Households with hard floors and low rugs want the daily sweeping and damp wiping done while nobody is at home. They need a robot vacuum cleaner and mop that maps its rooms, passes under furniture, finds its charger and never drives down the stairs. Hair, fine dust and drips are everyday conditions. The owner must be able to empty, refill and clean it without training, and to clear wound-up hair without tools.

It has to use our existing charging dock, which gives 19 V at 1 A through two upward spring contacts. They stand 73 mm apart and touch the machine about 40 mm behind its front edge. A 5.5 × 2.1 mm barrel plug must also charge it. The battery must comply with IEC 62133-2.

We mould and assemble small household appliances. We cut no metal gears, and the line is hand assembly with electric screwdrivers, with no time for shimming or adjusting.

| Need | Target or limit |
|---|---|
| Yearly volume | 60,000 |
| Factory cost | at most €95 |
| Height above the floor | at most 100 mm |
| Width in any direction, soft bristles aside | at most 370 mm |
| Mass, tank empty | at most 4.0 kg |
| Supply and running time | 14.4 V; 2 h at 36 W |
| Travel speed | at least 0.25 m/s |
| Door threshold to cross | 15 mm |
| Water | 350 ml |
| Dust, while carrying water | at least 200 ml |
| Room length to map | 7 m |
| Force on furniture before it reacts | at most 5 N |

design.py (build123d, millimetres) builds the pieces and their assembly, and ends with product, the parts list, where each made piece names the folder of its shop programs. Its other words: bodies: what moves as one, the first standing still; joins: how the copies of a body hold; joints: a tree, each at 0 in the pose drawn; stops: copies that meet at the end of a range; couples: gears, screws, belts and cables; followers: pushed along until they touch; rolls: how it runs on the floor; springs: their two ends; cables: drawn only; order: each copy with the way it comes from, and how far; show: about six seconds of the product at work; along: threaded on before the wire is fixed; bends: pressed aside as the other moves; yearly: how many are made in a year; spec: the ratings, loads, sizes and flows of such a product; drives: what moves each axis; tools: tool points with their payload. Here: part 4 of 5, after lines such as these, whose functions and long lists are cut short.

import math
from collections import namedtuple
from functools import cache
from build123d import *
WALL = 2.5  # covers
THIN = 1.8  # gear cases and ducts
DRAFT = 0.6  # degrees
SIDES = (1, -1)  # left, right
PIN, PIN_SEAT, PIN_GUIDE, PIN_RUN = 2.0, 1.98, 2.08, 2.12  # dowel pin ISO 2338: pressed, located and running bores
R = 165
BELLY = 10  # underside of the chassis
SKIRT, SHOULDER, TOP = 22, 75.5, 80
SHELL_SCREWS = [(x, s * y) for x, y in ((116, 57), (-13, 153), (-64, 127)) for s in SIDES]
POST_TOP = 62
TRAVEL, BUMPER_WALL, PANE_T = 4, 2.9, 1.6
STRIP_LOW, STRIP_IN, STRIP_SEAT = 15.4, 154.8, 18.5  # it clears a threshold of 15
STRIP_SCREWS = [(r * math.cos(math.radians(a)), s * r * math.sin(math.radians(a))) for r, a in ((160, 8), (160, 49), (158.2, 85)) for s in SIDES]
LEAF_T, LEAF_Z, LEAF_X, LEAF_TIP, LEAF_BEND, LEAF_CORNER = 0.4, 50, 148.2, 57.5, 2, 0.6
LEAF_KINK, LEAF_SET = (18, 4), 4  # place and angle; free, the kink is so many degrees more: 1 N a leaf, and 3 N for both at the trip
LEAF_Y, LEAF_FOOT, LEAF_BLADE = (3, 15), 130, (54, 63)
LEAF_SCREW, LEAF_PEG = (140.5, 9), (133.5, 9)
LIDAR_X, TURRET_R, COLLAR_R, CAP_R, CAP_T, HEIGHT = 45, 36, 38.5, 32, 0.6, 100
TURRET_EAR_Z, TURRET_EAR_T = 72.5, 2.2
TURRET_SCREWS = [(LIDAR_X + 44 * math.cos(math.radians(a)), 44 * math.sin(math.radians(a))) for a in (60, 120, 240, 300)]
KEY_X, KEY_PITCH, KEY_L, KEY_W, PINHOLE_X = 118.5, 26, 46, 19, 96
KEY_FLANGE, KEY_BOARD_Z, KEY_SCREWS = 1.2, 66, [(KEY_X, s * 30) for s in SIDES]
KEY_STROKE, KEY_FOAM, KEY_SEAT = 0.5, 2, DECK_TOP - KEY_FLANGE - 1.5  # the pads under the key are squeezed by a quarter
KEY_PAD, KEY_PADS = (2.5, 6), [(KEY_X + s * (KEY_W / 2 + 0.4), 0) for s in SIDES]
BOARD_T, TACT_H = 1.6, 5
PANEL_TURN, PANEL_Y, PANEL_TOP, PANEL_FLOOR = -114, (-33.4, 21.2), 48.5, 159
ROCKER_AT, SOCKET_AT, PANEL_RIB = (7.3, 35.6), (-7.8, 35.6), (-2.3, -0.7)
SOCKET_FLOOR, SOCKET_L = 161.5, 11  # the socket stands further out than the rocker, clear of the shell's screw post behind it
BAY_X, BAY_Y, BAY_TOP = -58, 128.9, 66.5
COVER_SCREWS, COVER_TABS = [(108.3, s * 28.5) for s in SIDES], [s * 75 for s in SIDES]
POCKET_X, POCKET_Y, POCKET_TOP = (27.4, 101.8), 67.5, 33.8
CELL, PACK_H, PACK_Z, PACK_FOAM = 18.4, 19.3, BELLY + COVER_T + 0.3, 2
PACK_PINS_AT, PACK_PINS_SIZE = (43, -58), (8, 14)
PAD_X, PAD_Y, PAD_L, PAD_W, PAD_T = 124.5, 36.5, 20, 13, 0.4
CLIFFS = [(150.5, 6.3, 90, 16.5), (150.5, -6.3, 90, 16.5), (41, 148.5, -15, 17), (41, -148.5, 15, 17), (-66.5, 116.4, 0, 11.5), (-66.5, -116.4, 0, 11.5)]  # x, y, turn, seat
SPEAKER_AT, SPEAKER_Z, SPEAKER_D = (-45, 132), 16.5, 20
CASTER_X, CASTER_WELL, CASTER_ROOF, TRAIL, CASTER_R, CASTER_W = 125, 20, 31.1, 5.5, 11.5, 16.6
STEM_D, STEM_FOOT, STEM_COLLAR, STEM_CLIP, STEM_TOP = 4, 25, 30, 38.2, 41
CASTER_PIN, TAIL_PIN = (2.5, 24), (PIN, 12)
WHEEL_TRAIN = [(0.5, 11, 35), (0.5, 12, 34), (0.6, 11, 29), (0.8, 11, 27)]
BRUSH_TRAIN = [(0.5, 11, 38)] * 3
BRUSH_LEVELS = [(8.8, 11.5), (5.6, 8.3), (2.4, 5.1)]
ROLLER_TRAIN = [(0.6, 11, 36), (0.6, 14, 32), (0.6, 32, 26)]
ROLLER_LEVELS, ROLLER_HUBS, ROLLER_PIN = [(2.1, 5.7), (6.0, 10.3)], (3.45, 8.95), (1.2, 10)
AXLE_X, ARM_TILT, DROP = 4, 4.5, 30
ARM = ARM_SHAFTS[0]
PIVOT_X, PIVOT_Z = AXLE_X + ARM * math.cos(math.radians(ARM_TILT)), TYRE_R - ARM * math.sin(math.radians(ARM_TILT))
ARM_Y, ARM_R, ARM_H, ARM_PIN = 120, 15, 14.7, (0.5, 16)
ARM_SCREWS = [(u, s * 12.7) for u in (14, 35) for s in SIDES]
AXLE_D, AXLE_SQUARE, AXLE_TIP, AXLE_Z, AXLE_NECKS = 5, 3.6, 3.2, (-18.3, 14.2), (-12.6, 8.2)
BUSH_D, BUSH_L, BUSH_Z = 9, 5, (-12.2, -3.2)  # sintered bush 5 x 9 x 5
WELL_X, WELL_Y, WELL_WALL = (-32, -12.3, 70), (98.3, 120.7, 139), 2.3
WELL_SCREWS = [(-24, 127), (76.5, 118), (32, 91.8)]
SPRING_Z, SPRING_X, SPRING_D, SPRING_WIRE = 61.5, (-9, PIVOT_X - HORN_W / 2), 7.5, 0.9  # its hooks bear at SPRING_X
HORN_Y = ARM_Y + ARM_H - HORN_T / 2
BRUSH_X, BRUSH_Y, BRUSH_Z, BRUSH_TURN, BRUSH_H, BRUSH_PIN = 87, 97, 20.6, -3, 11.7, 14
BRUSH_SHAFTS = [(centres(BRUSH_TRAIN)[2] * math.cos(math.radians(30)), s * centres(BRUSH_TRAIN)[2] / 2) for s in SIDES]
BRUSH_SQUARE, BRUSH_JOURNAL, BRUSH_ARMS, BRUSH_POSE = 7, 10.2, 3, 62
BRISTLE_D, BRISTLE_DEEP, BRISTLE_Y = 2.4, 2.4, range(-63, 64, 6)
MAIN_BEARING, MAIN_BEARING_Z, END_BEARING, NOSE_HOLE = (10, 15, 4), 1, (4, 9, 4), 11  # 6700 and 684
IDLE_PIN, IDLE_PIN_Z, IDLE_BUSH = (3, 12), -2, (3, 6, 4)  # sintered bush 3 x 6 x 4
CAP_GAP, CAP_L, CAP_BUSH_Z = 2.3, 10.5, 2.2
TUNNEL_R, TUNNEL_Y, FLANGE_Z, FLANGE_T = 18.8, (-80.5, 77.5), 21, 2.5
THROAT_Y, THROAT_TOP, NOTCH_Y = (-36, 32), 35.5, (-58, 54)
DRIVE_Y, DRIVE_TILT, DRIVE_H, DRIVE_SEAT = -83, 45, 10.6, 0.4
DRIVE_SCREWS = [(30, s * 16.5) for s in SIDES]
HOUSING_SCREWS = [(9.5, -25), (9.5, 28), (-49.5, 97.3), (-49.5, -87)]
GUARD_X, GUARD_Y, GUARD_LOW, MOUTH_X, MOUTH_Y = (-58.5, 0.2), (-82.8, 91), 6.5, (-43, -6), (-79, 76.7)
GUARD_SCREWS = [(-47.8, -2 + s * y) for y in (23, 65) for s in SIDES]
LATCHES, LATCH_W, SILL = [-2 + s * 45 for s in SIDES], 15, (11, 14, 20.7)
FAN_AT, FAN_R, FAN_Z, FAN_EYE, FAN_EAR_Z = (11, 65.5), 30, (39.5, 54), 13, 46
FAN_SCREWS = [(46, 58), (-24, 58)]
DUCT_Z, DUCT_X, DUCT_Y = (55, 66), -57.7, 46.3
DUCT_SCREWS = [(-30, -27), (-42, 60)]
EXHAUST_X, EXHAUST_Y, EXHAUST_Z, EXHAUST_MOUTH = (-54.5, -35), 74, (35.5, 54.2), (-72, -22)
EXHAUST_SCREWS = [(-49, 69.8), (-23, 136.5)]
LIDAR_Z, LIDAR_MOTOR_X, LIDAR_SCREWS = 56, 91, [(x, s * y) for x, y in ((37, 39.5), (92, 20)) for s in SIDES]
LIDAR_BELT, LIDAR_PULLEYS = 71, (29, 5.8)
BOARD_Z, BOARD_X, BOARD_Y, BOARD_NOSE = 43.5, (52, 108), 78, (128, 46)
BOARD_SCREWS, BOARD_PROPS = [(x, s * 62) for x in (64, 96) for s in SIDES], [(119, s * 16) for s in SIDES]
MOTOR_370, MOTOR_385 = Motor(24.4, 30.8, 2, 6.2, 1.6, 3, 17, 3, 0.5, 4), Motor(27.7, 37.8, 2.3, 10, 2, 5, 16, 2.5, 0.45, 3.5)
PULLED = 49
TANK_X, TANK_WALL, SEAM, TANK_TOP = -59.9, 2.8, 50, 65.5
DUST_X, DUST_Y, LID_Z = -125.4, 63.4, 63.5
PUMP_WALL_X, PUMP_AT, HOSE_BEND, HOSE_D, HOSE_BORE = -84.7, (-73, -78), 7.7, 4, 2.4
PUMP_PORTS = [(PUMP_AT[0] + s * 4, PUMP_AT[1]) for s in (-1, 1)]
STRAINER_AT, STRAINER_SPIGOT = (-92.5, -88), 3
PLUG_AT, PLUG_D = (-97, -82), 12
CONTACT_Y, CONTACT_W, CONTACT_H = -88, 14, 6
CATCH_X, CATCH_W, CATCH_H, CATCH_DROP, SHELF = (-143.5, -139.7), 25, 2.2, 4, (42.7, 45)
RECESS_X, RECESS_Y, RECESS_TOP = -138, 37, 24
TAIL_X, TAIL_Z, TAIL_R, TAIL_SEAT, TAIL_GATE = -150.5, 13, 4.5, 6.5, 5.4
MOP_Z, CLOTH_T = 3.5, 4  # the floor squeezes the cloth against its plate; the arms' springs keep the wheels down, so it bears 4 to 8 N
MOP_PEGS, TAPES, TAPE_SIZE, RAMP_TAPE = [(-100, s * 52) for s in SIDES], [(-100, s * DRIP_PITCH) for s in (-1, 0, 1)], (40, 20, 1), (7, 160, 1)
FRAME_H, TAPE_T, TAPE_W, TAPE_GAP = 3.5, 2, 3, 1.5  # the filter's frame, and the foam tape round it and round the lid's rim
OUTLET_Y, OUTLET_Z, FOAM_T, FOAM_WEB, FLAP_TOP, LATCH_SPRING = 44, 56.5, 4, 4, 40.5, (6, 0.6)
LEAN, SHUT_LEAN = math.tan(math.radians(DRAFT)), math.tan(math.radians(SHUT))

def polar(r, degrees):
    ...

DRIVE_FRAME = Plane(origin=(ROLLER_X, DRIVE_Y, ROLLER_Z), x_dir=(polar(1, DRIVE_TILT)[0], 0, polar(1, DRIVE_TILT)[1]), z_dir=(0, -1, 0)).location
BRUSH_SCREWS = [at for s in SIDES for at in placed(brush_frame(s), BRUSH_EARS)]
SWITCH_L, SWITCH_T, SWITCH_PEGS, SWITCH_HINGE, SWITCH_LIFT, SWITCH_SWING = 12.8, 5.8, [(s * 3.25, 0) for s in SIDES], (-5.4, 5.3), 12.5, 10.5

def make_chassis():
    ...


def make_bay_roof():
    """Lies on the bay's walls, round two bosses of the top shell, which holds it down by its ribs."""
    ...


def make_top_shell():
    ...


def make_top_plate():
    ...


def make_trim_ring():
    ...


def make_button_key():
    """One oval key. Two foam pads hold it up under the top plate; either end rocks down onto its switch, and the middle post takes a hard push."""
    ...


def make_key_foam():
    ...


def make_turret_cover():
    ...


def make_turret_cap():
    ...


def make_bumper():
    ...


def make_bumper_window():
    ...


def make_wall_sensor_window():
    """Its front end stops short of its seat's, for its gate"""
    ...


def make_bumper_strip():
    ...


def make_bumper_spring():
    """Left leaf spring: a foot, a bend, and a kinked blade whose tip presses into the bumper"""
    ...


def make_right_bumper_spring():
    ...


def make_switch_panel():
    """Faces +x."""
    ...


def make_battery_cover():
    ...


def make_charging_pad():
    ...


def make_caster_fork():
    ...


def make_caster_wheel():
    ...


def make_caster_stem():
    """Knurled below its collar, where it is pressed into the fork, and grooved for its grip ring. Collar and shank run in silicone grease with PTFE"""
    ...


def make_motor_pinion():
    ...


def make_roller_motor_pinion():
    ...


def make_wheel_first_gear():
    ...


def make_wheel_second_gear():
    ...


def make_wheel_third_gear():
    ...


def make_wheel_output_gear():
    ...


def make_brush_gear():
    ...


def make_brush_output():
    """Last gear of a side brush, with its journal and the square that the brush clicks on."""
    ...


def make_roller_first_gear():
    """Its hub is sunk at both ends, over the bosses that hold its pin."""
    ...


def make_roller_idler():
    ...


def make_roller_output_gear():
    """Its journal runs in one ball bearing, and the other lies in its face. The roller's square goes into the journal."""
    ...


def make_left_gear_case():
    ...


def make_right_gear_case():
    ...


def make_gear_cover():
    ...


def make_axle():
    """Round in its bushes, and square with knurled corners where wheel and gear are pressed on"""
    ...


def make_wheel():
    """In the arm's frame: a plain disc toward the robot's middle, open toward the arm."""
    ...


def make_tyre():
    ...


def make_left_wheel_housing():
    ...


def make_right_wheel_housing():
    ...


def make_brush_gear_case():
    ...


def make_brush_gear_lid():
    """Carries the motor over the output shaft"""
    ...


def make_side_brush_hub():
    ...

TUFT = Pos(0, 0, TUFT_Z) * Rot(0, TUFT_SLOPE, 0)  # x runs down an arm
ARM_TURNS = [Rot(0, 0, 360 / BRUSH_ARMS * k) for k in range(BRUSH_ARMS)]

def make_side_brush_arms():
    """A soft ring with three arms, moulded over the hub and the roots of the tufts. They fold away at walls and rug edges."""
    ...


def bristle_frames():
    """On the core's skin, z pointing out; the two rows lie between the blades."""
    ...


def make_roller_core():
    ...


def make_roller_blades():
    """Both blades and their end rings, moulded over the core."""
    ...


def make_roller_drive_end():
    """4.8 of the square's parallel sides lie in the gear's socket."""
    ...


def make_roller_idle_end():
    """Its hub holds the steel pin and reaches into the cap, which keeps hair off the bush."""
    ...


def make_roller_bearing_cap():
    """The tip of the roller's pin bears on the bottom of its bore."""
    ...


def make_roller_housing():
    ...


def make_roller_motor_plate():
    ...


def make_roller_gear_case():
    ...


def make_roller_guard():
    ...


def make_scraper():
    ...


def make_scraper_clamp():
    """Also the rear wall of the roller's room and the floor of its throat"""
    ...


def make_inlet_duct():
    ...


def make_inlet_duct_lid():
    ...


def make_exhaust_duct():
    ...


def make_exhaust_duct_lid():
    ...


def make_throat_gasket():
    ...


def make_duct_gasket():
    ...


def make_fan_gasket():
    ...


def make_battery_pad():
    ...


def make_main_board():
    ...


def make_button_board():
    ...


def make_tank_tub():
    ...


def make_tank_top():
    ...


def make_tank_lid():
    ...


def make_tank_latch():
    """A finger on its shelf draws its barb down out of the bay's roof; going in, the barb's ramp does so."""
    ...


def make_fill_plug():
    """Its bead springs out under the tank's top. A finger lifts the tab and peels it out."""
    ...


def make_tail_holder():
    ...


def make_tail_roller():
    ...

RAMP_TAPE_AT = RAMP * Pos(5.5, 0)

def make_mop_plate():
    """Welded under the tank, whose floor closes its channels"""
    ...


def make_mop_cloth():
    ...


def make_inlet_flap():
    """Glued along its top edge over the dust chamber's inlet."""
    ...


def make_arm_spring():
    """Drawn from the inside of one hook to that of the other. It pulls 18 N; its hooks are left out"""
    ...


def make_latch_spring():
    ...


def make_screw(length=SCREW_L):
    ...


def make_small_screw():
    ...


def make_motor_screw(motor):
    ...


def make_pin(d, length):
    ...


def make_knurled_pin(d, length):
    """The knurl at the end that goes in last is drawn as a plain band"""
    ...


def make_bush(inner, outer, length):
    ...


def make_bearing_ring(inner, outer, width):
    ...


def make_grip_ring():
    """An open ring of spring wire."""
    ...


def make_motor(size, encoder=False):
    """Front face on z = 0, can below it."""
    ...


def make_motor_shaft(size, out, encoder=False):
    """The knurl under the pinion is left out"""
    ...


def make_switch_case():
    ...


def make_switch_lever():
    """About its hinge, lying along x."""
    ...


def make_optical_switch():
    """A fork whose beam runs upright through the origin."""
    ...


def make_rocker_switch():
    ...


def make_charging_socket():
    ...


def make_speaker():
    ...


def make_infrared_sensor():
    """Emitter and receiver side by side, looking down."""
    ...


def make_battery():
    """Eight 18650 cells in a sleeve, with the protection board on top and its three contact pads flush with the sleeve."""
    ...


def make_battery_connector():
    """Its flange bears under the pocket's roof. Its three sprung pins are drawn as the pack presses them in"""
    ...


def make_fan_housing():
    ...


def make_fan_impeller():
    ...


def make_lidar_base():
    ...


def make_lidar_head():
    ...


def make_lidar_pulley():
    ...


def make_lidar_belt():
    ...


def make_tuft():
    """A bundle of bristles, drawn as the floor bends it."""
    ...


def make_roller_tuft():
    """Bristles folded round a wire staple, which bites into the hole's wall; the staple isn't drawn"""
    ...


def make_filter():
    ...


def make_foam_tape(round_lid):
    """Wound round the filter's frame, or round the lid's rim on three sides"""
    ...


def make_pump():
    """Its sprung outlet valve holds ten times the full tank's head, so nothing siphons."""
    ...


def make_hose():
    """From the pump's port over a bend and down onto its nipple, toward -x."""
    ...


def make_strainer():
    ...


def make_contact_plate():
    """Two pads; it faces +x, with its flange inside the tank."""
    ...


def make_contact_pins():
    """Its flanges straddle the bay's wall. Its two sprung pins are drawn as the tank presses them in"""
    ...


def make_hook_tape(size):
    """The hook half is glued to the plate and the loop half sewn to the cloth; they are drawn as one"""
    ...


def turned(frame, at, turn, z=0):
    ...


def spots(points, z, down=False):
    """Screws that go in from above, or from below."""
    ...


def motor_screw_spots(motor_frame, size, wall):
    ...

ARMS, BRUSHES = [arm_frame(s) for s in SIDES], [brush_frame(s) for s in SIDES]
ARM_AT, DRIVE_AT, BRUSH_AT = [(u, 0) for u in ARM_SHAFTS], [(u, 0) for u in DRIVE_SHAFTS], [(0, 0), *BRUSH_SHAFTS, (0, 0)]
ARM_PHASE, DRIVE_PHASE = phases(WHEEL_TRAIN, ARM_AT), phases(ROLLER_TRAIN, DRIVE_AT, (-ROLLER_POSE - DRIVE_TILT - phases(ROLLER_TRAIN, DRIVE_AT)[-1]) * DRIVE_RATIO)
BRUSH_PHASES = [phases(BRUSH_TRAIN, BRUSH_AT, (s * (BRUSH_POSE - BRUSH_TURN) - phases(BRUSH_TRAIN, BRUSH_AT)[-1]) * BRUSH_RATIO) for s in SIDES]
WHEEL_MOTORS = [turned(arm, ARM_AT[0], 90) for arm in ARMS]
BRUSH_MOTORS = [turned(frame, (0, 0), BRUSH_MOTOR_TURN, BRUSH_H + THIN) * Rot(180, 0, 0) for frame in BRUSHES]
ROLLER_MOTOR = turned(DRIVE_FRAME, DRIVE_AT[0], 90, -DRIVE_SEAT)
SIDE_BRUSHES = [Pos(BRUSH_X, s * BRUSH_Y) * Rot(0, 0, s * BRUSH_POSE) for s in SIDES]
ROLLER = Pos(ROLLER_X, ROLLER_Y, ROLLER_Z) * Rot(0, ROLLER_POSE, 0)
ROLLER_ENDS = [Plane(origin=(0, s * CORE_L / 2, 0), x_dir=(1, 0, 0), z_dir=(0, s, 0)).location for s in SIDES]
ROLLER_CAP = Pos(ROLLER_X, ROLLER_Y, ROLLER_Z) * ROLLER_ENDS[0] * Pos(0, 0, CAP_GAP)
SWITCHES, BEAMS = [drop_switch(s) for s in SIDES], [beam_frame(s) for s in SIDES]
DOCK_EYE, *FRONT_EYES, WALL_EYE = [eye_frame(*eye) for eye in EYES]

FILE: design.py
SOCKET_FRAME = Rot(0, 0, PANEL_TURN) * Pos(SOCKET_FLOOR, *SOCKET_AT) * Rot(0, 90, 0)
PANEL = Rot(0, 0, PANEL_TURN)
CASTER, LIDAR, TANK = Pos(CASTER_X, 0), Pos(LIDAR_X, 0), Pos(-PULLED, 0)
FACING_X = Plane(origin=(0, 0, 0), x_dir=(0, 1, 0), z_dir=(1, 0, 0)).location

if __name__ == "__main__":
    screw, long_screw, small_screw, motor_screw, roller_motor_screw = make_screw(), make_screw(13), make_small_screw(), make_motor_screw(MOTOR_370), make_motor_screw(MOTOR_385)
    pinion, short_pin, sensor, charging = make_motor_pinion(), make_pin(PIN, ROLLER_PIN[1]), make_infrared_sensor(), make_charging_pad()
    gear_cover, wheel, tyre, axle, bush, arm_pin, arm_spring = make_gear_cover(), make_wheel(), make_tyre(), make_axle(), make_bush(AXLE_D, BUSH_D, BUSH_L), make_pin(PIN, ARM_PIN[1]), make_arm_spring()
    first, second, third, output = make_wheel_first_gear(), make_wheel_second_gear(), make_wheel_third_gear(), make_wheel_output_gear()
    wheel_motor, wheel_shaft = make_motor(MOTOR_370, True), make_motor_shaft(MOTOR_370, 6.5, True)
    brush_motor, brush_shaft, brush_pin = make_motor(MOTOR_370), make_motor_shaft(MOTOR_370, 5), make_pin(PIN, BRUSH_PIN)
    brush_case, brush_lid, brush_gear, brush_output, hub, tuft = make_brush_gear_case(), make_brush_gear_lid(), make_brush_gear(), make_brush_output(), make_side_brush_hub(), make_tuft()
    bristles, switch_case, switch_lever, tape, hose = make_roller_tuft(), make_switch_case(), make_switch_lever(), make_hook_tape(TAPE_SIZE), make_hose()
    arms, key_foam, fork = make_side_brush_arms(), make_key_foam(), make_optical_switch()
    main_bearing, end_bearing = DRIVE_FRAME * Pos(0, 0, MAIN_BEARING_Z), DRIVE_FRAME * Pos(0, 0, ROLLER_LEVELS[1][1] - END_BEARING[2])
    assembly = Compound(children=[
        make_chassis(),  # Chassis-1
        make_bay_roof(),  # Bay roof-1
        make_top_shell(),  # Top shell-1
        *[at * screw for at in spots(SHELL_SCREWS, POST_TOP - WALL, True)],  # Shell screw
        make_top_plate(),  # Top plate-1
        make_trim_ring(),  # Trim ring-1
        make_button_key(),  # Button key-1
        *[Pos(*at, KEY_SEAT) * key_foam for at in KEY_PADS],  # Key foam
        Pos(0, 0, KEY_BOARD_Z) * make_button_board(),  # Button board-1
        *[at * small_screw for at in spots(KEY_SCREWS, KEY_BOARD_Z, True)],  # Button board screw
        LIDAR * make_turret_cover(),  # Turret cover-1
        LIDAR * Pos(0, 0, HEIGHT - CAP_T) * make_turret_cap(),  # Turret cap-1
        *[at * small_screw for at in spots(TURRET_SCREWS, TURRET_EAR_Z + TURRET_EAR_T)],  # Turret screw
        make_bumper(),  # Bumper-1
        make_bumper_window(),  # Bumper window-1
        make_wall_sensor_window(),  # Wall sensor window-1
        make_bumper_strip(),  # Bumper strip-1
        *[at * small_screw for at in spots(STRIP_SCREWS, STRIP_SEAT, True)],  # Strip screw
        make_bumper_spring(),  # Left bumper spring-1
        make_right_bumper_spring(),  # Right bumper spring-1
        *[at * screw for at in spots([(LEAF_SCREW[0], s * LEAF_SCREW[1]) for s in SIDES], LEAF_Z + LEAF_T)],  # Bumper spring screw
        *[at * fork for at in BEAMS],  # Bumper switch
        *[at * switch_case for at in SWITCHES],  # Microswitch
        *[turned(at, SWITCH_HINGE, SWITCH_LIFT) * switch_lever for at in SWITCHES],  # Microswitch lever
        PANEL * make_switch_panel(),  # Switch panel-1
        PANEL * Pos(PANEL_FLOOR, *ROCKER_AT) * Rot(0, 90, 0) * make_rocker_switch(),  # Power switch-1
        SOCKET_FRAME * make_charging_socket(),  # Charging socket-1
        *[Pos(PAD_X, s * PAD_Y, BELLY - PAD_T) * charging for s in SIDES],  # Charging pad
        *[Pos(x, y, z) * Rot(0, 0, turn) * sensor for x, y, turn, z in CLIFFS],  # Cliff sensor
        DOCK_EYE * sensor,  # Dock receiver-1
        *[at * sensor for at in FRONT_EYES],  # Obstacle sensor
        WALL_EYE * sensor,  # Wall sensor-1
        Pos(*SPEAKER_AT, SPEAKER_Z) * make_speaker(),  # Speaker-1
        Pos(sum(POCKET_X) / 2, 0, PACK_Z) * make_battery(),  # Battery-1
        Pos(*PACK_PINS_AT) * make_battery_connector(),  # Battery connector-1
        Pos(sum(POCKET_X) / 2, 0, POCKET_TOP - PACK_FOAM) * make_battery_pad(),  # Battery pad-1
        make_battery_cover(),  # Battery cover-1
        *[at * small_screw for at in spots(COVER_SCREWS, BELLY + 2, True)],  # Battery cover screw
        CASTER * make_caster_fork(),  # Caster fork-1
        CASTER * make_caster_stem(),  # Caster stem-1
        CASTER * Pos(0, 0, STEM_CLIP + 0.05) * make_grip_ring(),  # Caster clip-1
        CASTER * Pos(-TRAIL, 0, CASTER_R) * Rot(90, 0, 0) * make_caster_wheel(),  # Caster wheel-1
        CASTER * Pos(-TRAIL, CASTER_PIN[1] / 2, CASTER_R) * Rot(90, 0, 0) * make_knurled_pin(*CASTER_PIN),  # Caster pin-1
        make_left_wheel_housing(),  # Left wheel housing-1
        make_right_wheel_housing(),  # Right wheel housing-1
        *[at * screw for at in spots([(x, s * y) for s in SIDES for x, y in WELL_SCREWS], PIVOT_Z + WELL_WALL)],  # Wheel housing screw
        *[Pos(SPRING_X[0], s * HORN_Y, SPRING_Z) * Rot(0, 90, 0) * arm_spring for s in SIDES],  # Arm spring
        ARMS[0] * make_left_gear_case(),  # Left gear case-1
        ARMS[1] * make_right_gear_case(),  # Right gear case-1
        *[arm * gear_cover for arm in ARMS],  # Gear cover
        *[arm * at * small_screw for arm in ARMS for at in spots(ARM_SCREWS, ARM_H + THIN)],  # Gear cover screw
        *[arm * Pos(*at, ARM_PIN[0]) * arm_pin for arm in ARMS for at in ARM_AT[1:4]],  # Wheel gear pin
        *[arm * Pos(0, 0, z) * bush for arm in ARMS for z in BUSH_Z],  # Axle bush
        *[at * wheel_motor for at in WHEEL_MOTORS],  # Wheel motor
        *[at * wheel_shaft for at in WHEEL_MOTORS],  # Wheel motor shaft
        *[at * motor_screw for motor in WHEEL_MOTORS for at in motor_screw_spots(motor, MOTOR_370, THIN)],  # Wheel motor screw
        *[turned(arm, ARM_AT[0], ARM_PHASE[0], THIN + 0.15) * pinion for arm in ARMS],  # Wheel pinion
        *[turned(arm, ARM_AT[1], ARM_PHASE[1]) * first for arm in ARMS],  # Wheel first gear
        *[turned(arm, ARM_AT[2], ARM_PHASE[2]) * second for arm in ARMS],  # Wheel second gear
        *[turned(arm, ARM_AT[3], ARM_PHASE[3]) * third for arm in ARMS],  # Wheel third gear
        *[turned(arm, ARM_AT[4], ARM_PHASE[4]) * output for arm in ARMS],  # Wheel output gear
        *[turned(arm, ARM_AT[4], ARM_PHASE[4]) * axle for arm in ARMS],  # Axle
        *[turned(arm, ARM_AT[4], ARM_PHASE[4]) * wheel for arm in ARMS],  # Wheel
        *[turned(arm, ARM_AT[4], ARM_PHASE[4]) * tyre for arm in ARMS],  # Tyre
        *[frame * brush_case for frame in BRUSHES],  # Brush gear case
        *[frame * brush_lid for frame in BRUSHES],  # Brush gear lid
        *[at * screw for at in spots(BRUSH_SCREWS, BRUSH_Z + BRUSH_H + THIN)],  # Brush drive screw
        *[frame * Pos(*at, BRUSH_H + THIN - BRUSH_PIN) * brush_pin for frame in BRUSHES for at in BRUSH_SHAFTS],  # Brush gear pin
        *[at * brush_motor for at in BRUSH_MOTORS],  # Brush motor
        *[at * brush_shaft for at in BRUSH_MOTORS],  # Brush motor shaft
        *[at * motor_screw for motor in BRUSH_MOTORS for at in motor_screw_spots(motor, MOTOR_370, THIN)],  # Brush motor screw
        *[turned(frame, (0, 0), turns[0], BRUSH_LEVELS[0][0]) * pinion for frame, turns in zip(BRUSHES, BRUSH_PHASES)],  # Brush pinion
        *[turned(frame, BRUSH_AT[k + 1], turns[k + 1], BRUSH_LEVELS[k][0] - BRUSH_LEVELS[0][0]) * brush_gear for frame, turns in zip(BRUSHES, BRUSH_PHASES) for k in (0, 1)],  # Brush gear
        turned(BRUSHES[0], (0, 0), BRUSH_PHASES[0][3]) * brush_output,  # Left brush output gear-1
        turned(BRUSHES[1], (0, 0), BRUSH_PHASES[1][3]) * brush_output,  # Right brush output gear-1
        *[at * hub for at in SIDE_BRUSHES],  # Side brush hub
        *[at * arms for at in SIDE_BRUSHES],  # Side brush arms
        *[at * turn * tuft for at in SIDE_BRUSHES for turn in ARM_TURNS],  # Side brush tuft
        make_roller_housing(),  # Roller housing-1
        *[at * screw for at in spots(HOUSING_SCREWS, FLANGE_Z + FLANGE_T)],  # Roller housing screw
        DRIVE_FRAME * make_roller_motor_plate(),  # Roller motor plate-1
        DRIVE_FRAME * make_roller_gear_case(),  # Roller gear case-1
        *[DRIVE_FRAME * at * long_screw for at in spots(DRIVE_SCREWS, -2.6, True)],  # Roller drive screw
        *[DRIVE_FRAME * Pos(*at, ROLLER_PIN[0]) * short_pin for at in DRIVE_AT[1:3]],  # Roller gear pin
        main_bearing * make_bearing_ring(MAIN_BEARING[0], 11.6, MAIN_BEARING[2]),  # Roller bearing inner ring-1
        main_bearing * make_bearing_ring(11.8, *MAIN_BEARING[1:]),  # Roller bearing outer ring-1
        end_bearing * make_bearing_ring(END_BEARING[0], 5.6, END_BEARING[2]),  # Gear bearing inner ring-1
        end_bearing * make_bearing_ring(5.8, *END_BEARING[1:]),  # Gear bearing outer ring-1
        ROLLER_MOTOR * make_motor(MOTOR_385),  # Roller motor-1
        ROLLER_MOTOR * make_motor_shaft(MOTOR_385, 8),  # Roller motor shaft-1
        *[at * roller_motor_screw for at in motor_screw_spots(ROLLER_MOTOR, MOTOR_385, THIN + DRIVE_SEAT)],  # Roller motor screw
        turned(DRIVE_FRAME, DRIVE_AT[0], DRIVE_PHASE[0], THIN + 0.2) * make_roller_motor_pinion(),  # Roller pinion-1
        turned(DRIVE_FRAME, DRIVE_AT[1], DRIVE_PHASE[1]) * make_roller_first_gear(),  # Roller first gear-1
        turned(DRIVE_FRAME, DRIVE_AT[2], DRIVE_PHASE[2]) * make_roller_idler(),  # Roller idler gear-1
        turned(DRIVE_FRAME, DRIVE_AT[3], DRIVE_PHASE[3]) * make_roller_output_gear(),  # Roller output gear-1
        ROLLER * make_roller_core(),  # Roller core-1
        ROLLER * make_roller_blades(),  # Roller blade-1
        *[ROLLER * at * bristles for at in bristle_frames()],  # Roller tuft
        ROLLER * ROLLER_ENDS[0] * make_roller_idle_end(),  # Roller idle end-1
        ROLLER * ROLLER_ENDS[1] * make_roller_drive_end(),  # Roller drive end-1
        ROLLER * ROLLER_ENDS[0] * Pos(0, 0, IDLE_PIN_Z) * make_pin(*IDLE_PIN),  # Roller pin-1
        ROLLER_CAP * make_roller_bearing_cap(),  # Roller bearing cap-1
        ROLLER_CAP * Pos(0, 0, CAP_BUSH_Z) * make_bush(*IDLE_BUSH),  # Roller bush-1
        make_roller_guard(),  # Roller guard-1
        make_scraper(),  # Scraper-1
        make_scraper_clamp(),  # Scraper clamp-1
        *[at * small_screw for at in spots(GUARD_SCREWS, GUARD_LOW + 1.9, True)],  # Guard screw
        Pos(*FAN_AT) * make_fan_housing(),  # Fan housing-1
        Pos(*FAN_AT) * make_fan_impeller(),  # Fan impeller-1
        *[at * screw for at in spots(FAN_SCREWS, FAN_EAR_Z + 2.2)],  # Fan screw
        Pos(*FAN_AT, FAN_Z[1]) * make_fan_gasket(),  # Fan gasket-1
        make_inlet_duct(),  # Inlet duct-1
        make_inlet_duct_lid(),  # Inlet duct lid-1
        make_exhaust_duct(),  # Exhaust duct-1
        make_exhaust_duct_lid(),  # Exhaust duct lid-1
        *[at * screw for at in spots(DUCT_SCREWS, DUCT_Z[0] + THIN) + spots(EXHAUST_SCREWS, EXHAUST_Z[0] + THIN)],  # Duct screw
        Pos(BAY_X + 0.1 - FOAM_T, sum(THROAT_Y) / 2, (THROAT_TOP + SILL[2]) / 2) * FACING_X * make_throat_gasket(),  # Throat gasket-1
        Pos(DUCT_X - FOAM_T, 0, OUTLET_Z + 2.8) * FACING_X * make_duct_gasket(),  # Duct gasket-1
        Pos(TANK_X, CONTACT_Y, SEAM) * make_contact_pins(),  # Pump contact pins-1
        Pos(0, 0, BOARD_Z) * make_main_board(),  # Main board-1
        *[at * screw for at in spots(BOARD_SCREWS, BOARD_Z + BOARD_T)],  # Main board screw
        LIDAR * make_lidar_base(),  # Lidar base-1
        LIDAR * make_lidar_head(),  # Lidar head-1
        Pos(LIDAR_MOTOR_X, 0) * make_lidar_pulley(),  # Lidar motor pulley-1
        LIDAR * make_lidar_belt(),  # Lidar belt-1
        *[at * screw for at in spots(LIDAR_SCREWS, LIDAR_Z + 2.2)],  # Lidar screw
        TANK * make_tank_tub(),  # Tank tub-1
        TANK * make_tank_top(),  # Tank top-1
        TANK * make_tank_lid(),  # Tank lid-1
        TANK * Pos(0, 0, LID_Z - TAPE_W) * make_foam_tape(True),  # Lid seal-1
        TANK * make_filter(),  # Filter-1
        TANK * Pos(0, 0, SEAM + TANK_WALL + FRAME_H - TAPE_W) * make_foam_tape(False),  # Filter seal-1
        TANK * Pos(TANK_X - TANK_WALL - (SEAM - FLAP_TOP) * LEAN, 0, FLAP_TOP) * Rot(0, DRAFT, 0) * Pos(-0.5, 0) * FACING_X * make_inlet_flap(),  # Inlet flap-1
        TANK * make_tank_latch(),  # Tank latch-1
        TANK * Pos(TAIL_X, 0, RECESS_TOP + TANK_WALL) * make_latch_spring(),  # Latch spring-1
        TANK * Pos(*PLUG_AT, TANK_TOP) * make_fill_plug(),  # Fill plug-1
        TANK * Pos(*PUMP_AT) * make_pump(),  # Water pump-1
        TANK * Pos(*PUMP_PORTS[0]) * Rot(0, 0, 90) * hose,  # Suction hose-1
        TANK * Pos(*PUMP_PORTS[1]) * Rot(0, 0, 90) * hose,  # Drip hose-1
        TANK * Pos(*STRAINER_AT) * make_strainer(),  # Strainer-1
        TANK * Pos(TANK_X - 0.05, CONTACT_Y, SEAM) * make_contact_plate(),  # Pump contact plate-1
        TANK * Pos(TAIL_X, 0) * make_tail_holder(),  # Rear roller holder-1
        TANK * Pos(TAIL_X, 0, TAIL_Z) * Rot(90, 0, 0) * make_tail_roller(),  # Rear roller-1
        TANK * Pos(TAIL_X, TAIL_PIN[1] / 2, TAIL_Z) * Rot(90, 0, 0) * make_knurled_pin(*TAIL_PIN),  # Rear roller pin-1
        TANK * make_mop_plate(),  # Mop plate-1
        *[TANK * Pos(*at, MOP_Z) * tape for at in TAPES],  # Hook and loop tape
        TANK * RAMP_TAPE_AT * make_hook_tape(RAMP_TAPE),  # Ramp tape-1
        TANK * make_mop_cloth(),  # Mop cloth-1
    ])


# ================================================================ product
def copies(name, *numbers):
    return [f"{name}-{n}" for n in numbers]


def run(name, count, side=0):
    """The copies of a piece, or those of one side."""
    return copies(name, *range(side * count + 1, (side + 1) * count + 1))


def point(frame, x=0, y=0, z=0):
    return [round(v, 3) for v in (frame * Pos(x, y, z)).position]


def heading(frame, **along):
    return [round(b - a, 3) for a, b in zip(point(frame), point(frame, **along))]


def made(name, material, finish, folder=None, **more):
    return {name: {"folder": folder or name.lower().replace(" ", "_"), "material": material, "finish": finish, **more}}


def bought(names, what, finish=None, material=None, grams=None, **more):
    entry = {"bought": what, **{key: value for key, value in (("finish", finish), ("material", material), ("grams", grams)) if value}, **more}
    return {name: entry for name in ([names] if isinstance(names, str) else names)}


def motor_threads(size):
    return [{"male": False, "d": size.thread, "pitch": size.pitch, "from": [s * size.spacing / 2, 0, 0], "to": [s * size.spacing / 2, 0, -size.depth]} for s in SIDES]


def hinge(name, on, at, axis, **more):
    return {"name": name, "type": "hinge", "on": on, "moves": name, "at": list(at), "axis": list(axis), **more}


def put(*names, way=(0, 0, 1), travel=90, **more):
    names = [n for name in names for n in ([name] if isinstance(name, str) else name)]
    return {"put": names, **more} if "path" in more or "in_place" in more else {"put": names, "from": list(way), "travel": travel, **more}


def group(name, first, *steps):
    return {"group": name, "steps": [{"put": [first] if isinstance(first, str) else first}, *steps]}


def gear_train(on, frame, shafts, train, names, wheels, pinions):
    """Hinges and couples of a train. names: its shafts from the motor's to the output; wheels and pinions: the copies that mesh in each stage."""
    axis = [abs(round(b - a)) for a, b in zip(point(frame), point(frame, z=1))]
    joints = [hinge(name, on, point(frame, *at), axis) for name, at in zip(names, shafts)]
    couples = [{"follows": names[k], "drive": names[k + 1], "ratio": -train[k][2] / train[k][1], "between": [pinions[k], wheels[k]]} for k in range(len(train))]
    return joints, couples[::-1]


WHITE, BLACK, GREY, IVORY, BLUE = "#f4f4f2 plastic", "#161618 plastic", "#8b8d90 plastic", "#e9e4d4 plastic", "#5fa8dc clear"
POM, BRONZE, DOWN = "acetal (POM)", "sintered bronze SINT-A50, oil-soaked", (0, 0, -1)
WHEEL_MOTOR = "brushed DC motor 370 with Hall encoder and knurled shaft, 12 V, 6000 rpm, 3 mN m, 1.2 A at stall"
BRUSH_MOTOR = "brushed DC motor 370 with knurled shaft, 12 V, 7500 rpm, 1.5 mN m, 0.8 A at stall"
ROLLER_MOTOR_NAME = "brushed DC motor 385 with a short knurled shaft, 12 V 11 W, 9500 rpm, 8 mN m"
FAN = "brushless suction motor with centrifugal fan, driver and ball bearings, 14.4 V 22 W, 20000 rpm"
LIDAR_NAME = "360 degree triangulation lidar with motor, belt and optical encoder, 5 V 2 W, 8 m"
ROLLER_BEARING = "sealed ball bearing 6700-2RS, 10 x 15 x 4"
FOAM = "foam"  # soft open-cell polyurethane, 15 kPa at 40 %: the tank's seals push back with 23 N, and the filter slides out with 10 N
MICROSWITCH = "lever microswitch 13 x 6 with solder pins, 3 A"

pieces = {
    **made("Chassis", "PC-ABS", BLACK), **made("Bay roof", "PC-ABS", BLACK), **made("Top shell", "PC-ABS", WHITE), **made("Top plate", "PC", WHITE), **made("Trim ring", "ABS", "#b9bbbe plastic"),
    **made("Button key", "ABS", WHITE), **made("Key foam", FOAM, "black foam"), **made("Turret cover", "ABS", WHITE), **made("Turret cap", "aluminium 5052-H32", "#55525a anodised aluminium"),
    **made("Bumper", "PC-ABS", WHITE), **made("Bumper window", "PC", "#201c1c plastic", flexible=True), **made("Wall sensor window", "PC", "#201c1c plastic"), **made("Bumper strip", "PC-ABS", BLACK),
    **made("Left bumper spring", "stainless spring steel 301", "stainless steel", flexible=True), **made("Right bumper spring", "stainless spring steel 301", "stainless steel", flexible=True),
    **made("Switch panel", "ABS", BLACK), **made("Charging pad", "brass C260", "nickel", set=True), **made("Battery cover", "PC-ABS", BLACK), **made("Battery pad", FOAM, "black foam"),
    **made("Caster fork", "PC-ABS", BLACK), **made("Caster wheel", POM, BLACK), **made("Caster stem", "cold-heading steel C10C", "zinc steel"),
    **made("Left wheel housing", "PC-ABS", BLACK), **made("Right wheel housing", "PC-ABS", BLACK), **made("Arm spring", "stainless steel 304", "stainless steel"),
    **made("Left gear case", "PC-ABS", BLACK), **made("Right gear case", "PC-ABS", BLACK), **made("Gear cover", "PC-ABS", BLACK),
    **made("Wheel pinion", POM, IVORY, "motor_pinion"), **made("Wheel first gear", "PA6", IVORY), **made("Wheel second gear", POM, WHITE), **made("Wheel third gear", "PA6", IVORY),
    **made("Wheel output gear", POM, WHITE), **made("Axle", "cold-heading steel C10C", "zinc steel"), **made("Wheel", "PC-ABS", BLACK), **made("Tyre", "TPE", "#666a70 rubber"),
    **made("Brush gear case", "PC-ABS", BLACK), **made("Brush gear lid", "PC-ABS", BLACK), **made("Brush pinion", POM, IVORY, "motor_pinion"), **made("Brush gear", "PA6", IVORY),
    **made("Left brush output gear", POM, "#d98a2b plastic", "brush_output"), **made("Right brush output gear", POM, "#d8d8d8 plastic", "brush_output"), **made("Side brush hub", "ABS", "#e3c431 plastic"),
    **made("Side brush arms", "TPU", "#e3c431 rubber"),
    **made("Roller housing", "PC-ABS", BLACK), **made("Roller motor plate", "PC-ABS", BLACK), **made("Roller gear case", "PC-ABS", BLACK),
    **made("Roller pinion", POM, WHITE, "roller_motor_pinion"), **made("Roller first gear", "PA6", IVORY), **made("Roller idler gear", POM, WHITE, "roller_idler"), **made("Roller output gear", "PA6", IVORY),
    **made("Roller core", "ABS", BLACK), **made("Roller blade", "TPE", "#303134 rubber"), **made("Roller idle end", "PA6", BLACK), **made("Roller drive end", POM, BLACK),
    **made("Roller bearing cap", POM, GREY), **made("Roller guard", "PC-ABS", BLACK), **made("Scraper", "TPE", "#303134 rubber"), **made("Scraper clamp", "PC-ABS", BLACK),
    **made("Inlet duct", "PC-ABS", GREY), **made("Inlet duct lid", "PC-ABS", GREY), **made("Exhaust duct", "PC-ABS", GREY), **made("Exhaust duct lid", "PC-ABS", GREY),
    **made("Fan gasket", FOAM, "black foam"), **made("Throat gasket", FOAM, "black foam"), **made("Duct gasket", FOAM, "black foam"),
    **made("Main board", "FR4", "green"), **made("Button board", "FR4", "green"),
    **made("Tank tub", "PC", BLUE), **made("Tank top", "PC", BLUE), **made("Tank lid", "ABS", "#8a8683 plastic"), **made("Inlet flap", "rubber NR", "black rubber"),
    **made("Tank latch", POM, "#3d3b3a plastic"), **made("Latch spring", "stainless steel 304", "stainless steel"), **made("Fill plug", "silicone", "black rubber"),
    **made("Rear roller holder", "ABS", BLACK, "tail_holder"), **made("Rear roller", POM, BLACK, "tail_roller"), **made("Mop plate", "PC", BLUE), **made("Mop cloth", "fabric", "#4f9be0 fabric"),
    **bought(["Shell screw", "Bumper spring screw", "Wheel housing screw", "Brush drive screw", "Roller housing screw", "Fan screw", "Duct screw", "Main board screw", "Lidar screw"], "TAPPING 2.9x9.5"),
    **bought("Roller drive screw", "TAPPING 2.9x13"),
    **bought(["Button board screw", "Turret screw", "Gear cover screw"], "TAPPING 2.2x9.5"),
    **bought(["Strip screw", "Battery cover screw", "Guard screw"], "TAPPING 2.2x9.5", "blackened steel"),
    **bought(["Wheel motor screw", "Brush motor screw"], "ISO7045 M3x5"), **bought("Roller motor screw", "ISO7045 M2.5x5"),  # a nylon patch locks these, which the names don't say
    **bought("Wheel gear pin", "ISO2338 2x16"), **bought("Brush gear pin", "ISO2338 2x14"), **bought("Roller gear pin", "ISO2338 2x10"), **bought("Roller pin", "ISO2338 3x12"),
    **bought("Caster pin", "knurled pin 2.5 x 24", "stainless steel", "stainless steel 303", 0.9), **bought("Rear roller pin", "knurled pin 2 x 12", "stainless steel", "stainless steel 303", 0.3),
    **bought("Caster clip", "open spring wire ring 4.5 x 0.45", "stainless steel", "stainless spring steel 301", 0.013, flexible=True),
    **bought("Axle bush", "sintered bronze bush 5 x 9 x 5", "bronze", BRONZE, 1.45), **bought("Roller bush", "sintered bronze bush 3 x 6 x 4", "bronze", BRONZE, 0.55),
    **bought("Roller bearing inner ring", ROLLER_BEARING, "steel", "bearing steel 100Cr6", 0.6), **bought("Roller bearing outer ring", ROLLER_BEARING, "steel", "bearing steel 100Cr6", 1.3),
    **bought(["Gear bearing inner ring", "Gear bearing outer ring"], "BEARING 684"),
    **bought("Wheel motor", WHEEL_MOTOR, "zinc steel", "steel", 54, threads=motor_threads(MOTOR_370)), **bought("Wheel motor shaft", WHEEL_MOTOR, "steel", "steel", 3),
    **bought("Brush motor", BRUSH_MOTOR, "zinc steel", "steel", 51, threads=motor_threads(MOTOR_370)), **bought("Brush motor shaft", BRUSH_MOTOR, "steel", "steel", 1),
    **bought("Roller motor", ROLLER_MOTOR_NAME, "zinc steel", "steel", 75, threads=motor_threads(MOTOR_385)), **bought("Roller motor shaft", ROLLER_MOTOR_NAME, "steel", "steel", 1.5),
    **bought("Fan housing", FAN, BLACK, "PBT-GF30", 165), **bought("Fan impeller", FAN, GREY, "PBT-GF30", 15),
    **bought("Lidar base", LIDAR_NAME, BLACK, "ABS", 120), **bought("Lidar head", LIDAR_NAME, "#c9cacc plastic", "ABS", 65), **bought("Lidar motor pulley", LIDAR_NAME, IVORY, POM, 1),
    **bought("Lidar belt", LIDAR_NAME, "black rubber", "rubber", 0.5),
    **bought("Battery", "lithium-ion battery pack 14.4 V 5.2 Ah, 8 cells 18650, keyed, with protection board, thermistor and contact pads", "#2a62c4 plastic", "lithium-ion cells", 410),
    **bought("Battery connector", "spring-loaded battery connector, 3 pins, 6 A", "black plastic", "PA6", 2),
    **bought("Microswitch", MICROSWITCH, "black plastic", "pbt", 0.5), **bought("Microswitch lever", MICROSWITCH, "stainless steel", "stainless steel 301", 0.1),
    **bought("Bumper switch", "slotted optical switch, gap 5, with leads, 3.3 V 10 mA", "black plastic", "PC", 1),
    **bought("Power switch", "SWITCH rocker", "black plastic"), **bought("Charging socket", "DC barrel socket 5.5 x 2.1 for a panel, snap-in, with side lugs, 24 V 2 A", "black plastic", "PA6", 2),

    **bought("Speaker", "film loudspeaker 20 x 4 with leads, 8 ohm, 0.5 W", "zinc steel", "zinc steel", 2.5),
    **bought(["Cliff sensor", "Wall sensor", "Obstacle sensor"], "infrared reflective sensor module, 3.3 V 20 mA", "#100c14 plastic", "PC", 2),
    **bought("Dock receiver", "twin infrared receiver module 38 kHz, 3.3 V", "#100c14 plastic", "PC", 2),
    **bought("Side brush tuft", "bundle of nylon bristles 0.15", "black plastic", "PA6", 0.3, flexible=True),
    **bought("Roller tuft", "bundle of nylon bristles 0.15 with a wire staple", "black plastic", "PA6", 0.05, flexible=True),
    **bought("Filter", "pleated filter cartridge E11 with mesh screen", "#d9dcdf", "filter paper in a frame", 28), **bought(["Filter seal", "Lid seal"], "self-adhesive soft polyurethane foam tape 2 x 3, 15 kPa", "black foam", FOAM, 0.2),
    **bought("Water pump", "micro diaphragm water pump with anti-siphon valve (opens at 5 kPa), 5 V 0.6 W", GREY, "PA6", 16), **bought("Strainer", "plug-in suction strainer, spigot 3", WHITE, "PP", 1),
    **bought(["Suction hose", "Drip hose"], "silicone hose 2.4 x 4", "clear", "silicone", 0.6, tube=HOSE_D),
    **bought("Pump contact pins", "spring-loaded connector, 2 pins, 2 A", "black plastic", "PA6", 1.5), **bought("Pump contact plate", "contact plate, 2 gilt pads, 2 A", "gold", "PA6", 1),
    **bought("Hook and loop tape", "hook and loop tape 20 wide, both halves", "white", "fabric", 0.6), **bought("Ramp tape", "hook and loop tape 7 wide, both halves", "white", "fabric", 0.8),
}

bodies = {"frame": ["Chassis-1"]}
joints, couples, joins, stops, springs, followers, drives, bends, modules = [], [], [], [], [], [], [], [], []
for k, (side, name) in enumerate(zip(SIDES, ("left", "right"))):
    n, out, inward, Side = k + 1, (0, side, 0), (0, -side, 0), name.capitalize()
    case, housing, arm = f"{Side} gear case-1", f"{Side} wheel housing-1", f"{name} arm"
    pins, bushes, motor, shaft = run("Wheel gear pin", 3, k), run("Axle bush", 2, k), f"Wheel motor-{n}", f"Wheel motor shaft-{n}"
    gears = [f"Wheel {part}-{n}" for part in ("pinion", "first gear", "second gear", "third gear", "output gear")]
    shafts = [f"{name} wheel {part}" for part in ("motor", "first gear", "second gear", "third gear")] + [f"{name} wheel"]
    bodies[arm] = [case, f"Gear cover-{n}", motor, *pins, *bushes, *run("Gear cover screw", 4, k), *run("Wheel motor screw", 2, k)]
    bodies.update({body: [gear] for body, gear in zip(shafts, gears)})
    bodies[shafts[0]].append(shaft)
    bodies[shafts[-1]] += [f"Axle-{n}", f"Wheel-{n}", f"Tyre-{n}"]
    train_joints, train_couples = gear_train(arm, ARMS[k], ARM_AT, WHEEL_TRAIN, shafts, gears[1:], gears)
    joints += [hinge(arm, "frame", point(ARMS[k], ARM), (0, -1, 0), range=[0, DROP], lifted=True), *train_joints]
    couples += train_couples
    joins += [[part, case, "press"] for part in pins + bushes] + [[gears[0], shaft, "press"], [gears[-1], f"Axle-{n}", "press"], [f"Wheel-{n}", f"Axle-{n}", "press"], [f"Tyre-{n}", f"Wheel-{n}", "press"]]
    stops += [{"joint": arm, "at": at, "between": [case, housing]} for at in (0, DROP)]
    springs.append({"copy": f"Arm spring-{n}", "from": ["frame", [SPRING_X[0], side * HORN_Y, SPRING_Z]], "to": [arm, [SPRING_X[1], side * HORN_Y, SPRING_Z]]})
    drives.append({"joint": shafts[-1], "by": [motor, shaft], "rated": 0.13, "peak": 0.6, "speed": 510, "brake": False})
    modules.append(group(f"{name} wheel unit", case, put(bushes[0], way=inward, travel=20), put(bushes[1], way=out, travel=30), put(pins, way=out, travel=30),
                         put(motor, shaft, way=inward, travel=45), put(run("Wheel motor screw", 2, k), way=out, travel=25), *[put(gear, way=out, travel=25) for gear in gears[:4]],
                         group(f"{name} axle", f"Axle-{n}", put(gears[-1], way=out, travel=20)), put(f"@{name} axle", way=out, travel=45),
                         put(f"Gear cover-{n}", way=out, travel=20), put(run("Gear cover screw", 4, k), way=out, travel=15),
                         group(f"{name} tyre", f"Wheel-{n}", put(f"Tyre-{n}", way=out, travel=25)), put(f"@{name} tyre", way=inward, travel=30)))

    # side brush
    case, lid, motor, shaft, pins = f"Brush gear case-{n}", f"Brush gear lid-{n}", f"Brush motor-{n}", f"Brush motor shaft-{n}", run("Brush gear pin", 2, k)
    gears, tufts, brush_hub = [f"Brush pinion-{n}", *run("Brush gear", 2, k), f"{Side} brush output gear-1"], run("Side brush tuft", BRUSH_ARMS, k), f"Side brush hub-{n}"
    brush_arms = f"Side brush arms-{n}"
    shafts = [f"{name} brush {part}" for part in ("motor", "first gear", "second gear")] + [f"{name} side brush"]
    bodies.update({body: [gear] for body, gear in zip(shafts, gears)})
    bodies[shafts[0]].append(shaft)
    bodies[shafts[-1]] += [brush_hub, brush_arms, *tufts]
    train_joints, train_couples = gear_train("frame", BRUSHES[k], BRUSH_AT, BRUSH_TRAIN, shafts, gears[1:], gears)
    joints += train_joints
    couples += train_couples
    joins += [[pin, case, "press"] for pin in pins] + [[gears[0], shaft, "press"], [brush_hub, gears[-1], "snap"]] + [[brush_arms, part, "overmould"] for part in (brush_hub, *tufts)]
    bends += [[part, f"Tyre-{n}"] for part in tufts]
    drives.append({"joint": shafts[-1], "by": [motor, shaft], "rated": 0.045, "peak": 0.2, "speed": 900, "brake": False})
    modules += [group(f"{name} brush drive", case, put(pins, travel=20), put(gears[3], travel=35), put(gears[2], travel=20), put(gears[1], travel=20),
                      group(f"{name} brush motor unit", lid, put(motor, shaft, travel=15), put(run("Brush motor screw", 2, k), way=DOWN, travel=15), put(gears[0], way=DOWN, travel=15)),
                      put(f"@{name} brush motor unit", travel=20)),
                group(f"{name} brush", brush_hub, put(brush_arms, way=DOWN, travel=10),
                      *[put(part, way=heading(SIDE_BRUSHES[k] * turn * TUFT, x=1), travel=20) for part, turn in zip(tufts, ARM_TURNS)])]

    # wheel-drop switch and bumper spring
    lever, switch = f"{name} drop switch", f"Microswitch-{n}"
    bodies[lever] = [f"Microswitch lever-{n}"]
    joints.append(hinge(lever, "frame", point(SWITCHES[k], *SWITCH_HINGE, SWITCH_T / 2), (0, 1, 0), range=[0, SWITCH_SWING]))
    followers.append({"joint": lever, "between": [bodies[lever][0], f"{Side} gear case-1"], "toward": -1})
    joins.append([switch, housing, "glue"])
    modules.append(group(f"{name} housing", housing, put(switch, bodies[lever], path=[[0, side * (SWITCH_T - 0.3), 0], [0, 0, 20]])))
    tip = LEAF_X + LEAF_T + (LEAF_TIP - LEAF_KINK[0]) * math.tan(math.radians(LEAF_KINK[1]))
    springs.append({"copy": f"{Side} bumper spring-1", "from": ["frame", [LEAF_X, side * LEAF_Y[0], sum(LEAF_BLADE) / 2]], "to": ["bumper", [round(tip, 2), side * LEAF_TIP, sum(LEAF_BLADE) / 2]]})

roller_gears = ["Roller pinion-1", "Roller first gear-1", "Roller idler gear-1", "Roller output gear-1"]
roller_shafts = ["roller motor", "roller first gear", "roller idler", "roller"]
roller_tufts = run("Roller tuft", 2 * len(BRISTLE_Y))
train_joints, train_couples = gear_train("frame", DRIVE_FRAME, DRIVE_AT, ROLLER_TRAIN, roller_shafts, roller_gears[1:], roller_gears)
tapes = run("Hook and loop tape", 3) + ["Ramp tape-1"]
bodies.update({
    "roller motor": ["Roller pinion-1", "Roller motor shaft-1"], "roller first gear": ["Roller first gear-1"], "roller idler": ["Roller idler gear-1"],
    "roller": ["Roller output gear-1", "Roller core-1", "Roller idle end-1", "Roller drive end-1", "Roller pin-1", "Roller blade-1", "Roller bearing inner ring-1", "Gear bearing outer ring-1", *roller_tufts],
    "caster swivel": ["Caster fork-1", "Caster stem-1", "Caster clip-1", "Caster pin-1"], "caster wheel": ["Caster wheel-1"],
    "fan": ["Fan impeller-1"], "lidar": ["Lidar head-1"], "lidar motor": ["Lidar motor pulley-1"],
    "bumper": ["Bumper-1", "Bumper window-1", "Wall sensor window-1", "Bumper strip-1", *run("Strip screw", 6)],
    "tank": [*(f"{part}-1" for part in ("Tank tub", "Tank top", "Tank lid", "Lid seal", "Filter", "Filter seal", "Inlet flap", "Latch spring", "Fill plug", "Water pump", "Suction hose", "Drip hose",
                                        "Strainer", "Pump contact plate", "Rear roller holder", "Rear roller pin", "Mop plate", "Mop cloth")), *tapes],
    "tank latch": ["Tank latch-1"], "rear roller": ["Rear roller-1"], "key": ["Button key-1"],
})
joints += [
    *train_joints,
    hinge("caster swivel", "frame", (CASTER_X, 0, CASTER_ROOF), (0, 0, 1)), hinge("caster wheel", "caster swivel", (CASTER_X - TRAIL, 0, CASTER_R), (0, 1, 0)),
    hinge("fan", "frame", (*FAN_AT, FAN_Z[0]), (0, 0, 1)),
    hinge("lidar", "frame", (LIDAR_X, 0, LIDAR_BELT), (0, 0, 1)), hinge("lidar motor", "frame", (LIDAR_MOTOR_X, 0, LIDAR_BELT), (0, 0, 1)),
    # the bumper also floats 2 to either side, which trips the switch of the side that is hit; its joint only slides
    {"name": "bumper", "type": "slide", "on": "frame", "moves": "bumper", "at": [R, 0, SKIRT], "axis": [-1, 0, 0], "range": [0, TRAVEL]},
    {"name": "tank", "type": "slide", "on": "frame", "moves": "tank", "at": [TANK_X - PULLED, 0, SKIRT], "axis": [1, 0, 0], "range": [-60, PULLED], "comes_out": True, "after": {"tank latch": CATCH_DROP}},
    {"name": "tank latch", "type": "slide", "on": "tank", "moves": "tank latch", "at": [TAIL_X - PULLED, 0, SHELF[1]], "axis": [0, 0, -1], "range": [0, CATCH_DROP]},
    # the key also rocks, which takes either end 0.75 down; its joint only slides
    {"name": "key", "type": "slide", "on": "frame", "moves": "key", "at": [KEY_X, 0, TOP], "axis": [0, 0, -1], "range": [0, KEY_STROKE], "holds_by": ["Key foam-1", "Button key-1"]},
    hinge("rear roller", "tank", (TAIL_X - PULLED, 0, TAIL_Z), (0, 1, 0)),
]
couples += [*train_couples, {"follows": "lidar motor", "drive": "lidar", "between": ["Lidar motor pulley-1", "Lidar head-1"], "belt": "Lidar belt-1"}]
stops += [{"joint": "bumper", "at": 0, "between": ["Bumper strip-1", "Chassis-1"]}, {"joint": "bumper", "at": TRAVEL, "between": ["Bumper-1", "Chassis-1"]}]
stops += [{"joint": "tank latch", "at": 0, "between": ["Tank latch-1", "Tank top-1"]}, {"joint": "tank latch", "at": CATCH_DROP, "between": ["Tank latch-1", "Tank tub-1"]},
          {"joint": "tank", "at": PULLED, "between": ["Tank tub-1", "Chassis-1"]},
          {"joint": "key", "at": 0, "between": ["Button key-1", "Top plate-1"]}, {"joint": "key", "at": KEY_STROKE, "between": ["Button key-1", "Button board-1"]}]
# foam is squeezed, not bent: the tank's seals by 45% at its stops and by 30% once it is latched
bends += [["Throat gasket-1", "Tank tub-1"], ["Duct gasket-1", "Tank top-1"], ["Duct gasket-1", "Tank lid-1"], *[[part, "Button key-1"] for part in run("Key foam", 2)]]
springs.append({"copy": "Latch spring-1", "from": ["tank", [TAIL_X - PULLED, 0, RECESS_TOP + TANK_WALL]], "to": ["tank latch", [TAIL_X - PULLED, 0, SHELF[0]]]})
drives += [{"joint": "roller", "by": ["Roller motor-1", "Roller motor shaft-1"], "rated": 0.042, "peak": 0.2, "speed": 7800, "brake": False},
           {"joint": "fan", "by": ["Fan housing-1", "Fan impeller-1"], "rated": 0.008, "peak": 0.015, "speed": 120000, "brake": False},
           {"joint": "lidar", "by": ["Lidar base-1", "Lidar motor pulley-1"], "rated": 0.003, "peak": 0.01, "speed": 1800, "brake": False}]
eyes = ["Dock receiver-1", "Wall sensor-1", *run("Obstacle sensor", 2), *run("Bumper switch", 2)]
joins += [
    *[[part, "Top shell-1", "glue"] for part in ("Top plate-1", "Trim ring-1", *run("Key foam", 2))], ["Turret cap-1", "Turret cover-1", "glue"],
    *[[part, "Bumper-1", "glue"] for part in ("Bumper window-1", "Wall sensor window-1")],
    ["Power switch-1", "Switch panel-1", "snap"], ["Charging socket-1", "Switch panel-1", "snap"],
    *[[part, "Chassis-1", "stake"] for part in run("Charging pad", 2)],
    *[[part, "Chassis-1", "glue"] for part in (*run("Cliff sensor", 6), *eyes, "Speaker-1", "Battery pad-1", "Battery connector-1", "Pump contact pins-1")],
    ["Caster stem-1", "Caster fork-1", "press"], ["Caster pin-1", "Caster fork-1", "press"], ["Caster clip-1", "Caster stem-1", "snap"],
    *[[pin, "Roller motor plate-1", "press"] for pin in run("Roller gear pin", 2)], ["Roller pinion-1", "Roller motor shaft-1", "press"],
    ["Roller bearing outer ring-1", "Roller motor plate-1", "press"], *[[part, "Roller output gear-1", "press"] for part in ("Roller bearing inner ring-1", "Gear bearing outer ring-1")],
    ["Roller blade-1", "Roller core-1", "overmould"], *[[part, "Roller core-1", "press"] for part in ("Roller idle end-1", "Roller drive end-1", *roller_tufts)],
    ["Roller pin-1", "Roller idle end-1", "press"], ["Roller bush-1", "Roller bearing cap-1", "press"],
    ["Roller guard-1", "Chassis-1", "snap"], ["Inlet duct lid-1", "Inlet duct-1", "weld"], ["Exhaust duct lid-1", "Exhaust duct-1", "weld"],
    ["Fan gasket-1", "Fan housing-1", "glue"], ["Throat gasket-1", "Roller housing-1", "glue"], ["Duct gasket-1", "Inlet duct-1", "glue"],
    ["Tank top-1", "Tank tub-1", "weld"], ["Mop plate-1", "Tank tub-1", "weld"],  # all welds are ultrasonic
    ["Lid seal-1", "Tank lid-1", "glue"], ["Lid seal-1", "Tank top-1", "press"], ["Filter seal-1", "Filter-1", "glue"], ["Filter seal-1", "Tank top-1", "press"],
    ["Inlet flap-1", "Tank tub-1", "glue"], ["Fill plug-1", "Tank top-1", "press"],
    ["Water pump-1", "Tank tub-1", "glue"], ["Suction hose-1", "Water pump-1", "press"], ["Drip hose-1", "Water pump-1", "press"],
    *[[part, "Tank tub-1", "press"] for part in ("Strainer-1", "Suction hose-1", "Drip hose-1")],
    ["Pump contact plate-1", "Tank tub-1", "glue"], ["Rear roller holder-1", "Tank tub-1", "glue"], ["Rear roller pin-1", "Rear roller holder-1", "press"],
    *[[part, "Mop plate-1", "glue"] for part in tapes], *[[part, "Mop cloth-1", "sew"] for part in tapes],
]

RIGHT, LEFT, AHEAD, BEHIND = (0, -1, 0), (0, 1, 0), (1, 0, 0), (-1, 0, 0)
OUTWARD = (*polar(1, PANEL_TURN), 0)
order = [
    *modules,
    group("caster", "Caster fork-1", put("Caster stem-1", travel=20), put("Caster clip-1", travel=10), put("Caster wheel-1", way=DOWN, travel=30), put("Caster pin-1", way=LEFT, travel=35)),
    group("roller unit", "Roller housing-1",
          group("roller drive", "Roller motor plate-1", put("Roller motor-1", "Roller motor shaft-1", way=LEFT, travel=20), put(run("Roller motor screw", 2), way=RIGHT, travel=15),
                put(run("Roller gear pin", 2), way=RIGHT, travel=20), put("Roller bearing inner ring-1", "Roller bearing outer ring-1", way=RIGHT, travel=20),
                *[put(gear, way=RIGHT, travel=20) for gear in roller_gears], put("Gear bearing inner ring-1", "Gear bearing outer ring-1", way=RIGHT, travel=15),
                put("Roller gear case-1", way=RIGHT, travel=20)),
          put("@roller drive", way=RIGHT, travel=55), put(run("Roller drive screw", 2), way=LEFT, travel=15)),
    group("inlet", "Inlet duct-1", put("Inlet duct lid-1", travel=10)), group("exhaust", "Exhaust duct-1", put("Exhaust duct lid-1", travel=10)),
    group("panel", "Switch panel-1", put("Power switch-1", "Charging socket-1", way=OUTWARD, travel=25)),
    group("top", "Top shell-1", put("Turret cover-1", travel=20), put(run("Turret screw", 4), travel=40), put("Turret cap-1", travel=10), put("Button board-1", way=DOWN, travel=20),
          put(run("Button board screw", 2), way=DOWN, travel=20), put(run("Key foam", 2), travel=15), put("Button key-1", travel=15), put("Trim ring-1", travel=10), put("Top plate-1", travel=30)),
    group("bumper", "Bumper-1", put("Wall sensor window-1", way=RIGHT, travel=20), put("Bumper window-1", way=AHEAD, travel=140)),
    group("roller", "Roller core-1", put("Roller blade-1", in_place="poured"), *[put(part, way=heading(ROLLER * at, z=1), travel=10) for part, at in zip(roller_tufts, bristle_frames())],
          put("Roller idle end-1", way=LEFT, travel=15), put("Roller pin-1", way=LEFT, travel=15), put("Roller drive end-1", way=RIGHT, travel=15),
          group("roller cap", "Roller bearing cap-1", put("Roller bush-1", way=RIGHT, travel=15)), put("@roller cap", way=LEFT, travel=15)),
    group("guard", "Roller guard-1", put("Scraper-1", travel=25), put("Scraper clamp-1", travel=20), put(run("Guard screw", 4), way=DOWN, travel=15)),
    group("tank", "Tank tub-1", put("Inlet flap-1", path=[[-3, 0, 0], [0, 0, 40]]),
          group("pump", "Water pump-1", put("Drip hose-1", travel=15), put("Suction hose-1", travel=15)), put("@pump", travel=45), put("Strainer-1", travel=45),
          put("Pump contact plate-1", travel=15), put("Latch spring-1", travel=35), put("Tank latch-1", travel=20), put("Tank top-1", travel=30), put("Mop plate-1", way=DOWN, travel=15),
          group("filter", "Filter-1", put("Filter seal-1", in_place="wound")), put("@filter", travel=30), group("lid", "Tank lid-1", put("Lid seal-1", in_place="wound")), put("@lid", travel=20),
          put("Fill plug-1", travel=15), group("rear roller", "Rear roller holder-1", put("Rear roller-1", way=DOWN, travel=15), put("Rear roller pin-1", way=LEFT, travel=20)),
          put("@rear roller", way=DOWN, travel=20), put(tapes, way=DOWN, travel=5), put("Mop cloth-1", way=DOWN, travel=10)),
    {"put": ["Chassis-1"]},
    put(run("Charging pad", 2), way=DOWN, travel=15), put(run("Cliff sensor", 6)), put("Speaker-1", eyes), put("Battery pad-1", "Battery connector-1", way=DOWN, travel=30),
    put("@caster", way=DOWN, travel=45),
    put("@left wheel unit"), put("@right wheel unit"), put("@left housing"), put("@right housing"), put(run("Wheel housing screw", 6)), put(run("Arm spring", 2)),
    put("@left brush drive"), put("@right brush drive"), put(run("Brush drive screw", 4)), put("@roller unit"), put(run("Roller housing screw", 4)),
    put("Fan housing-1", "Fan impeller-1"), put(run("Fan screw", 2)), put("Fan gasket-1"), put("@exhaust"), put("@inlet"), put(run("Duct screw", 4)),
    put("Throat gasket-1", "Duct gasket-1", way=BEHIND, travel=120), put("Pump contact pins-1"),
    put("Main board-1"), put(run("Main board screw", 4)), put("Lidar base-1", "Lidar head-1", "Lidar motor pulley-1", "Lidar belt-1"), put(run("Lidar screw", 4)),
    put("Left bumper spring-1", "Right bumper spring-1"), put(run("Bumper spring screw", 2)), put("@panel"),
    put("Bay roof-1"), put("@top"), put(run("Shell screw", 6), way=DOWN, travel=70),
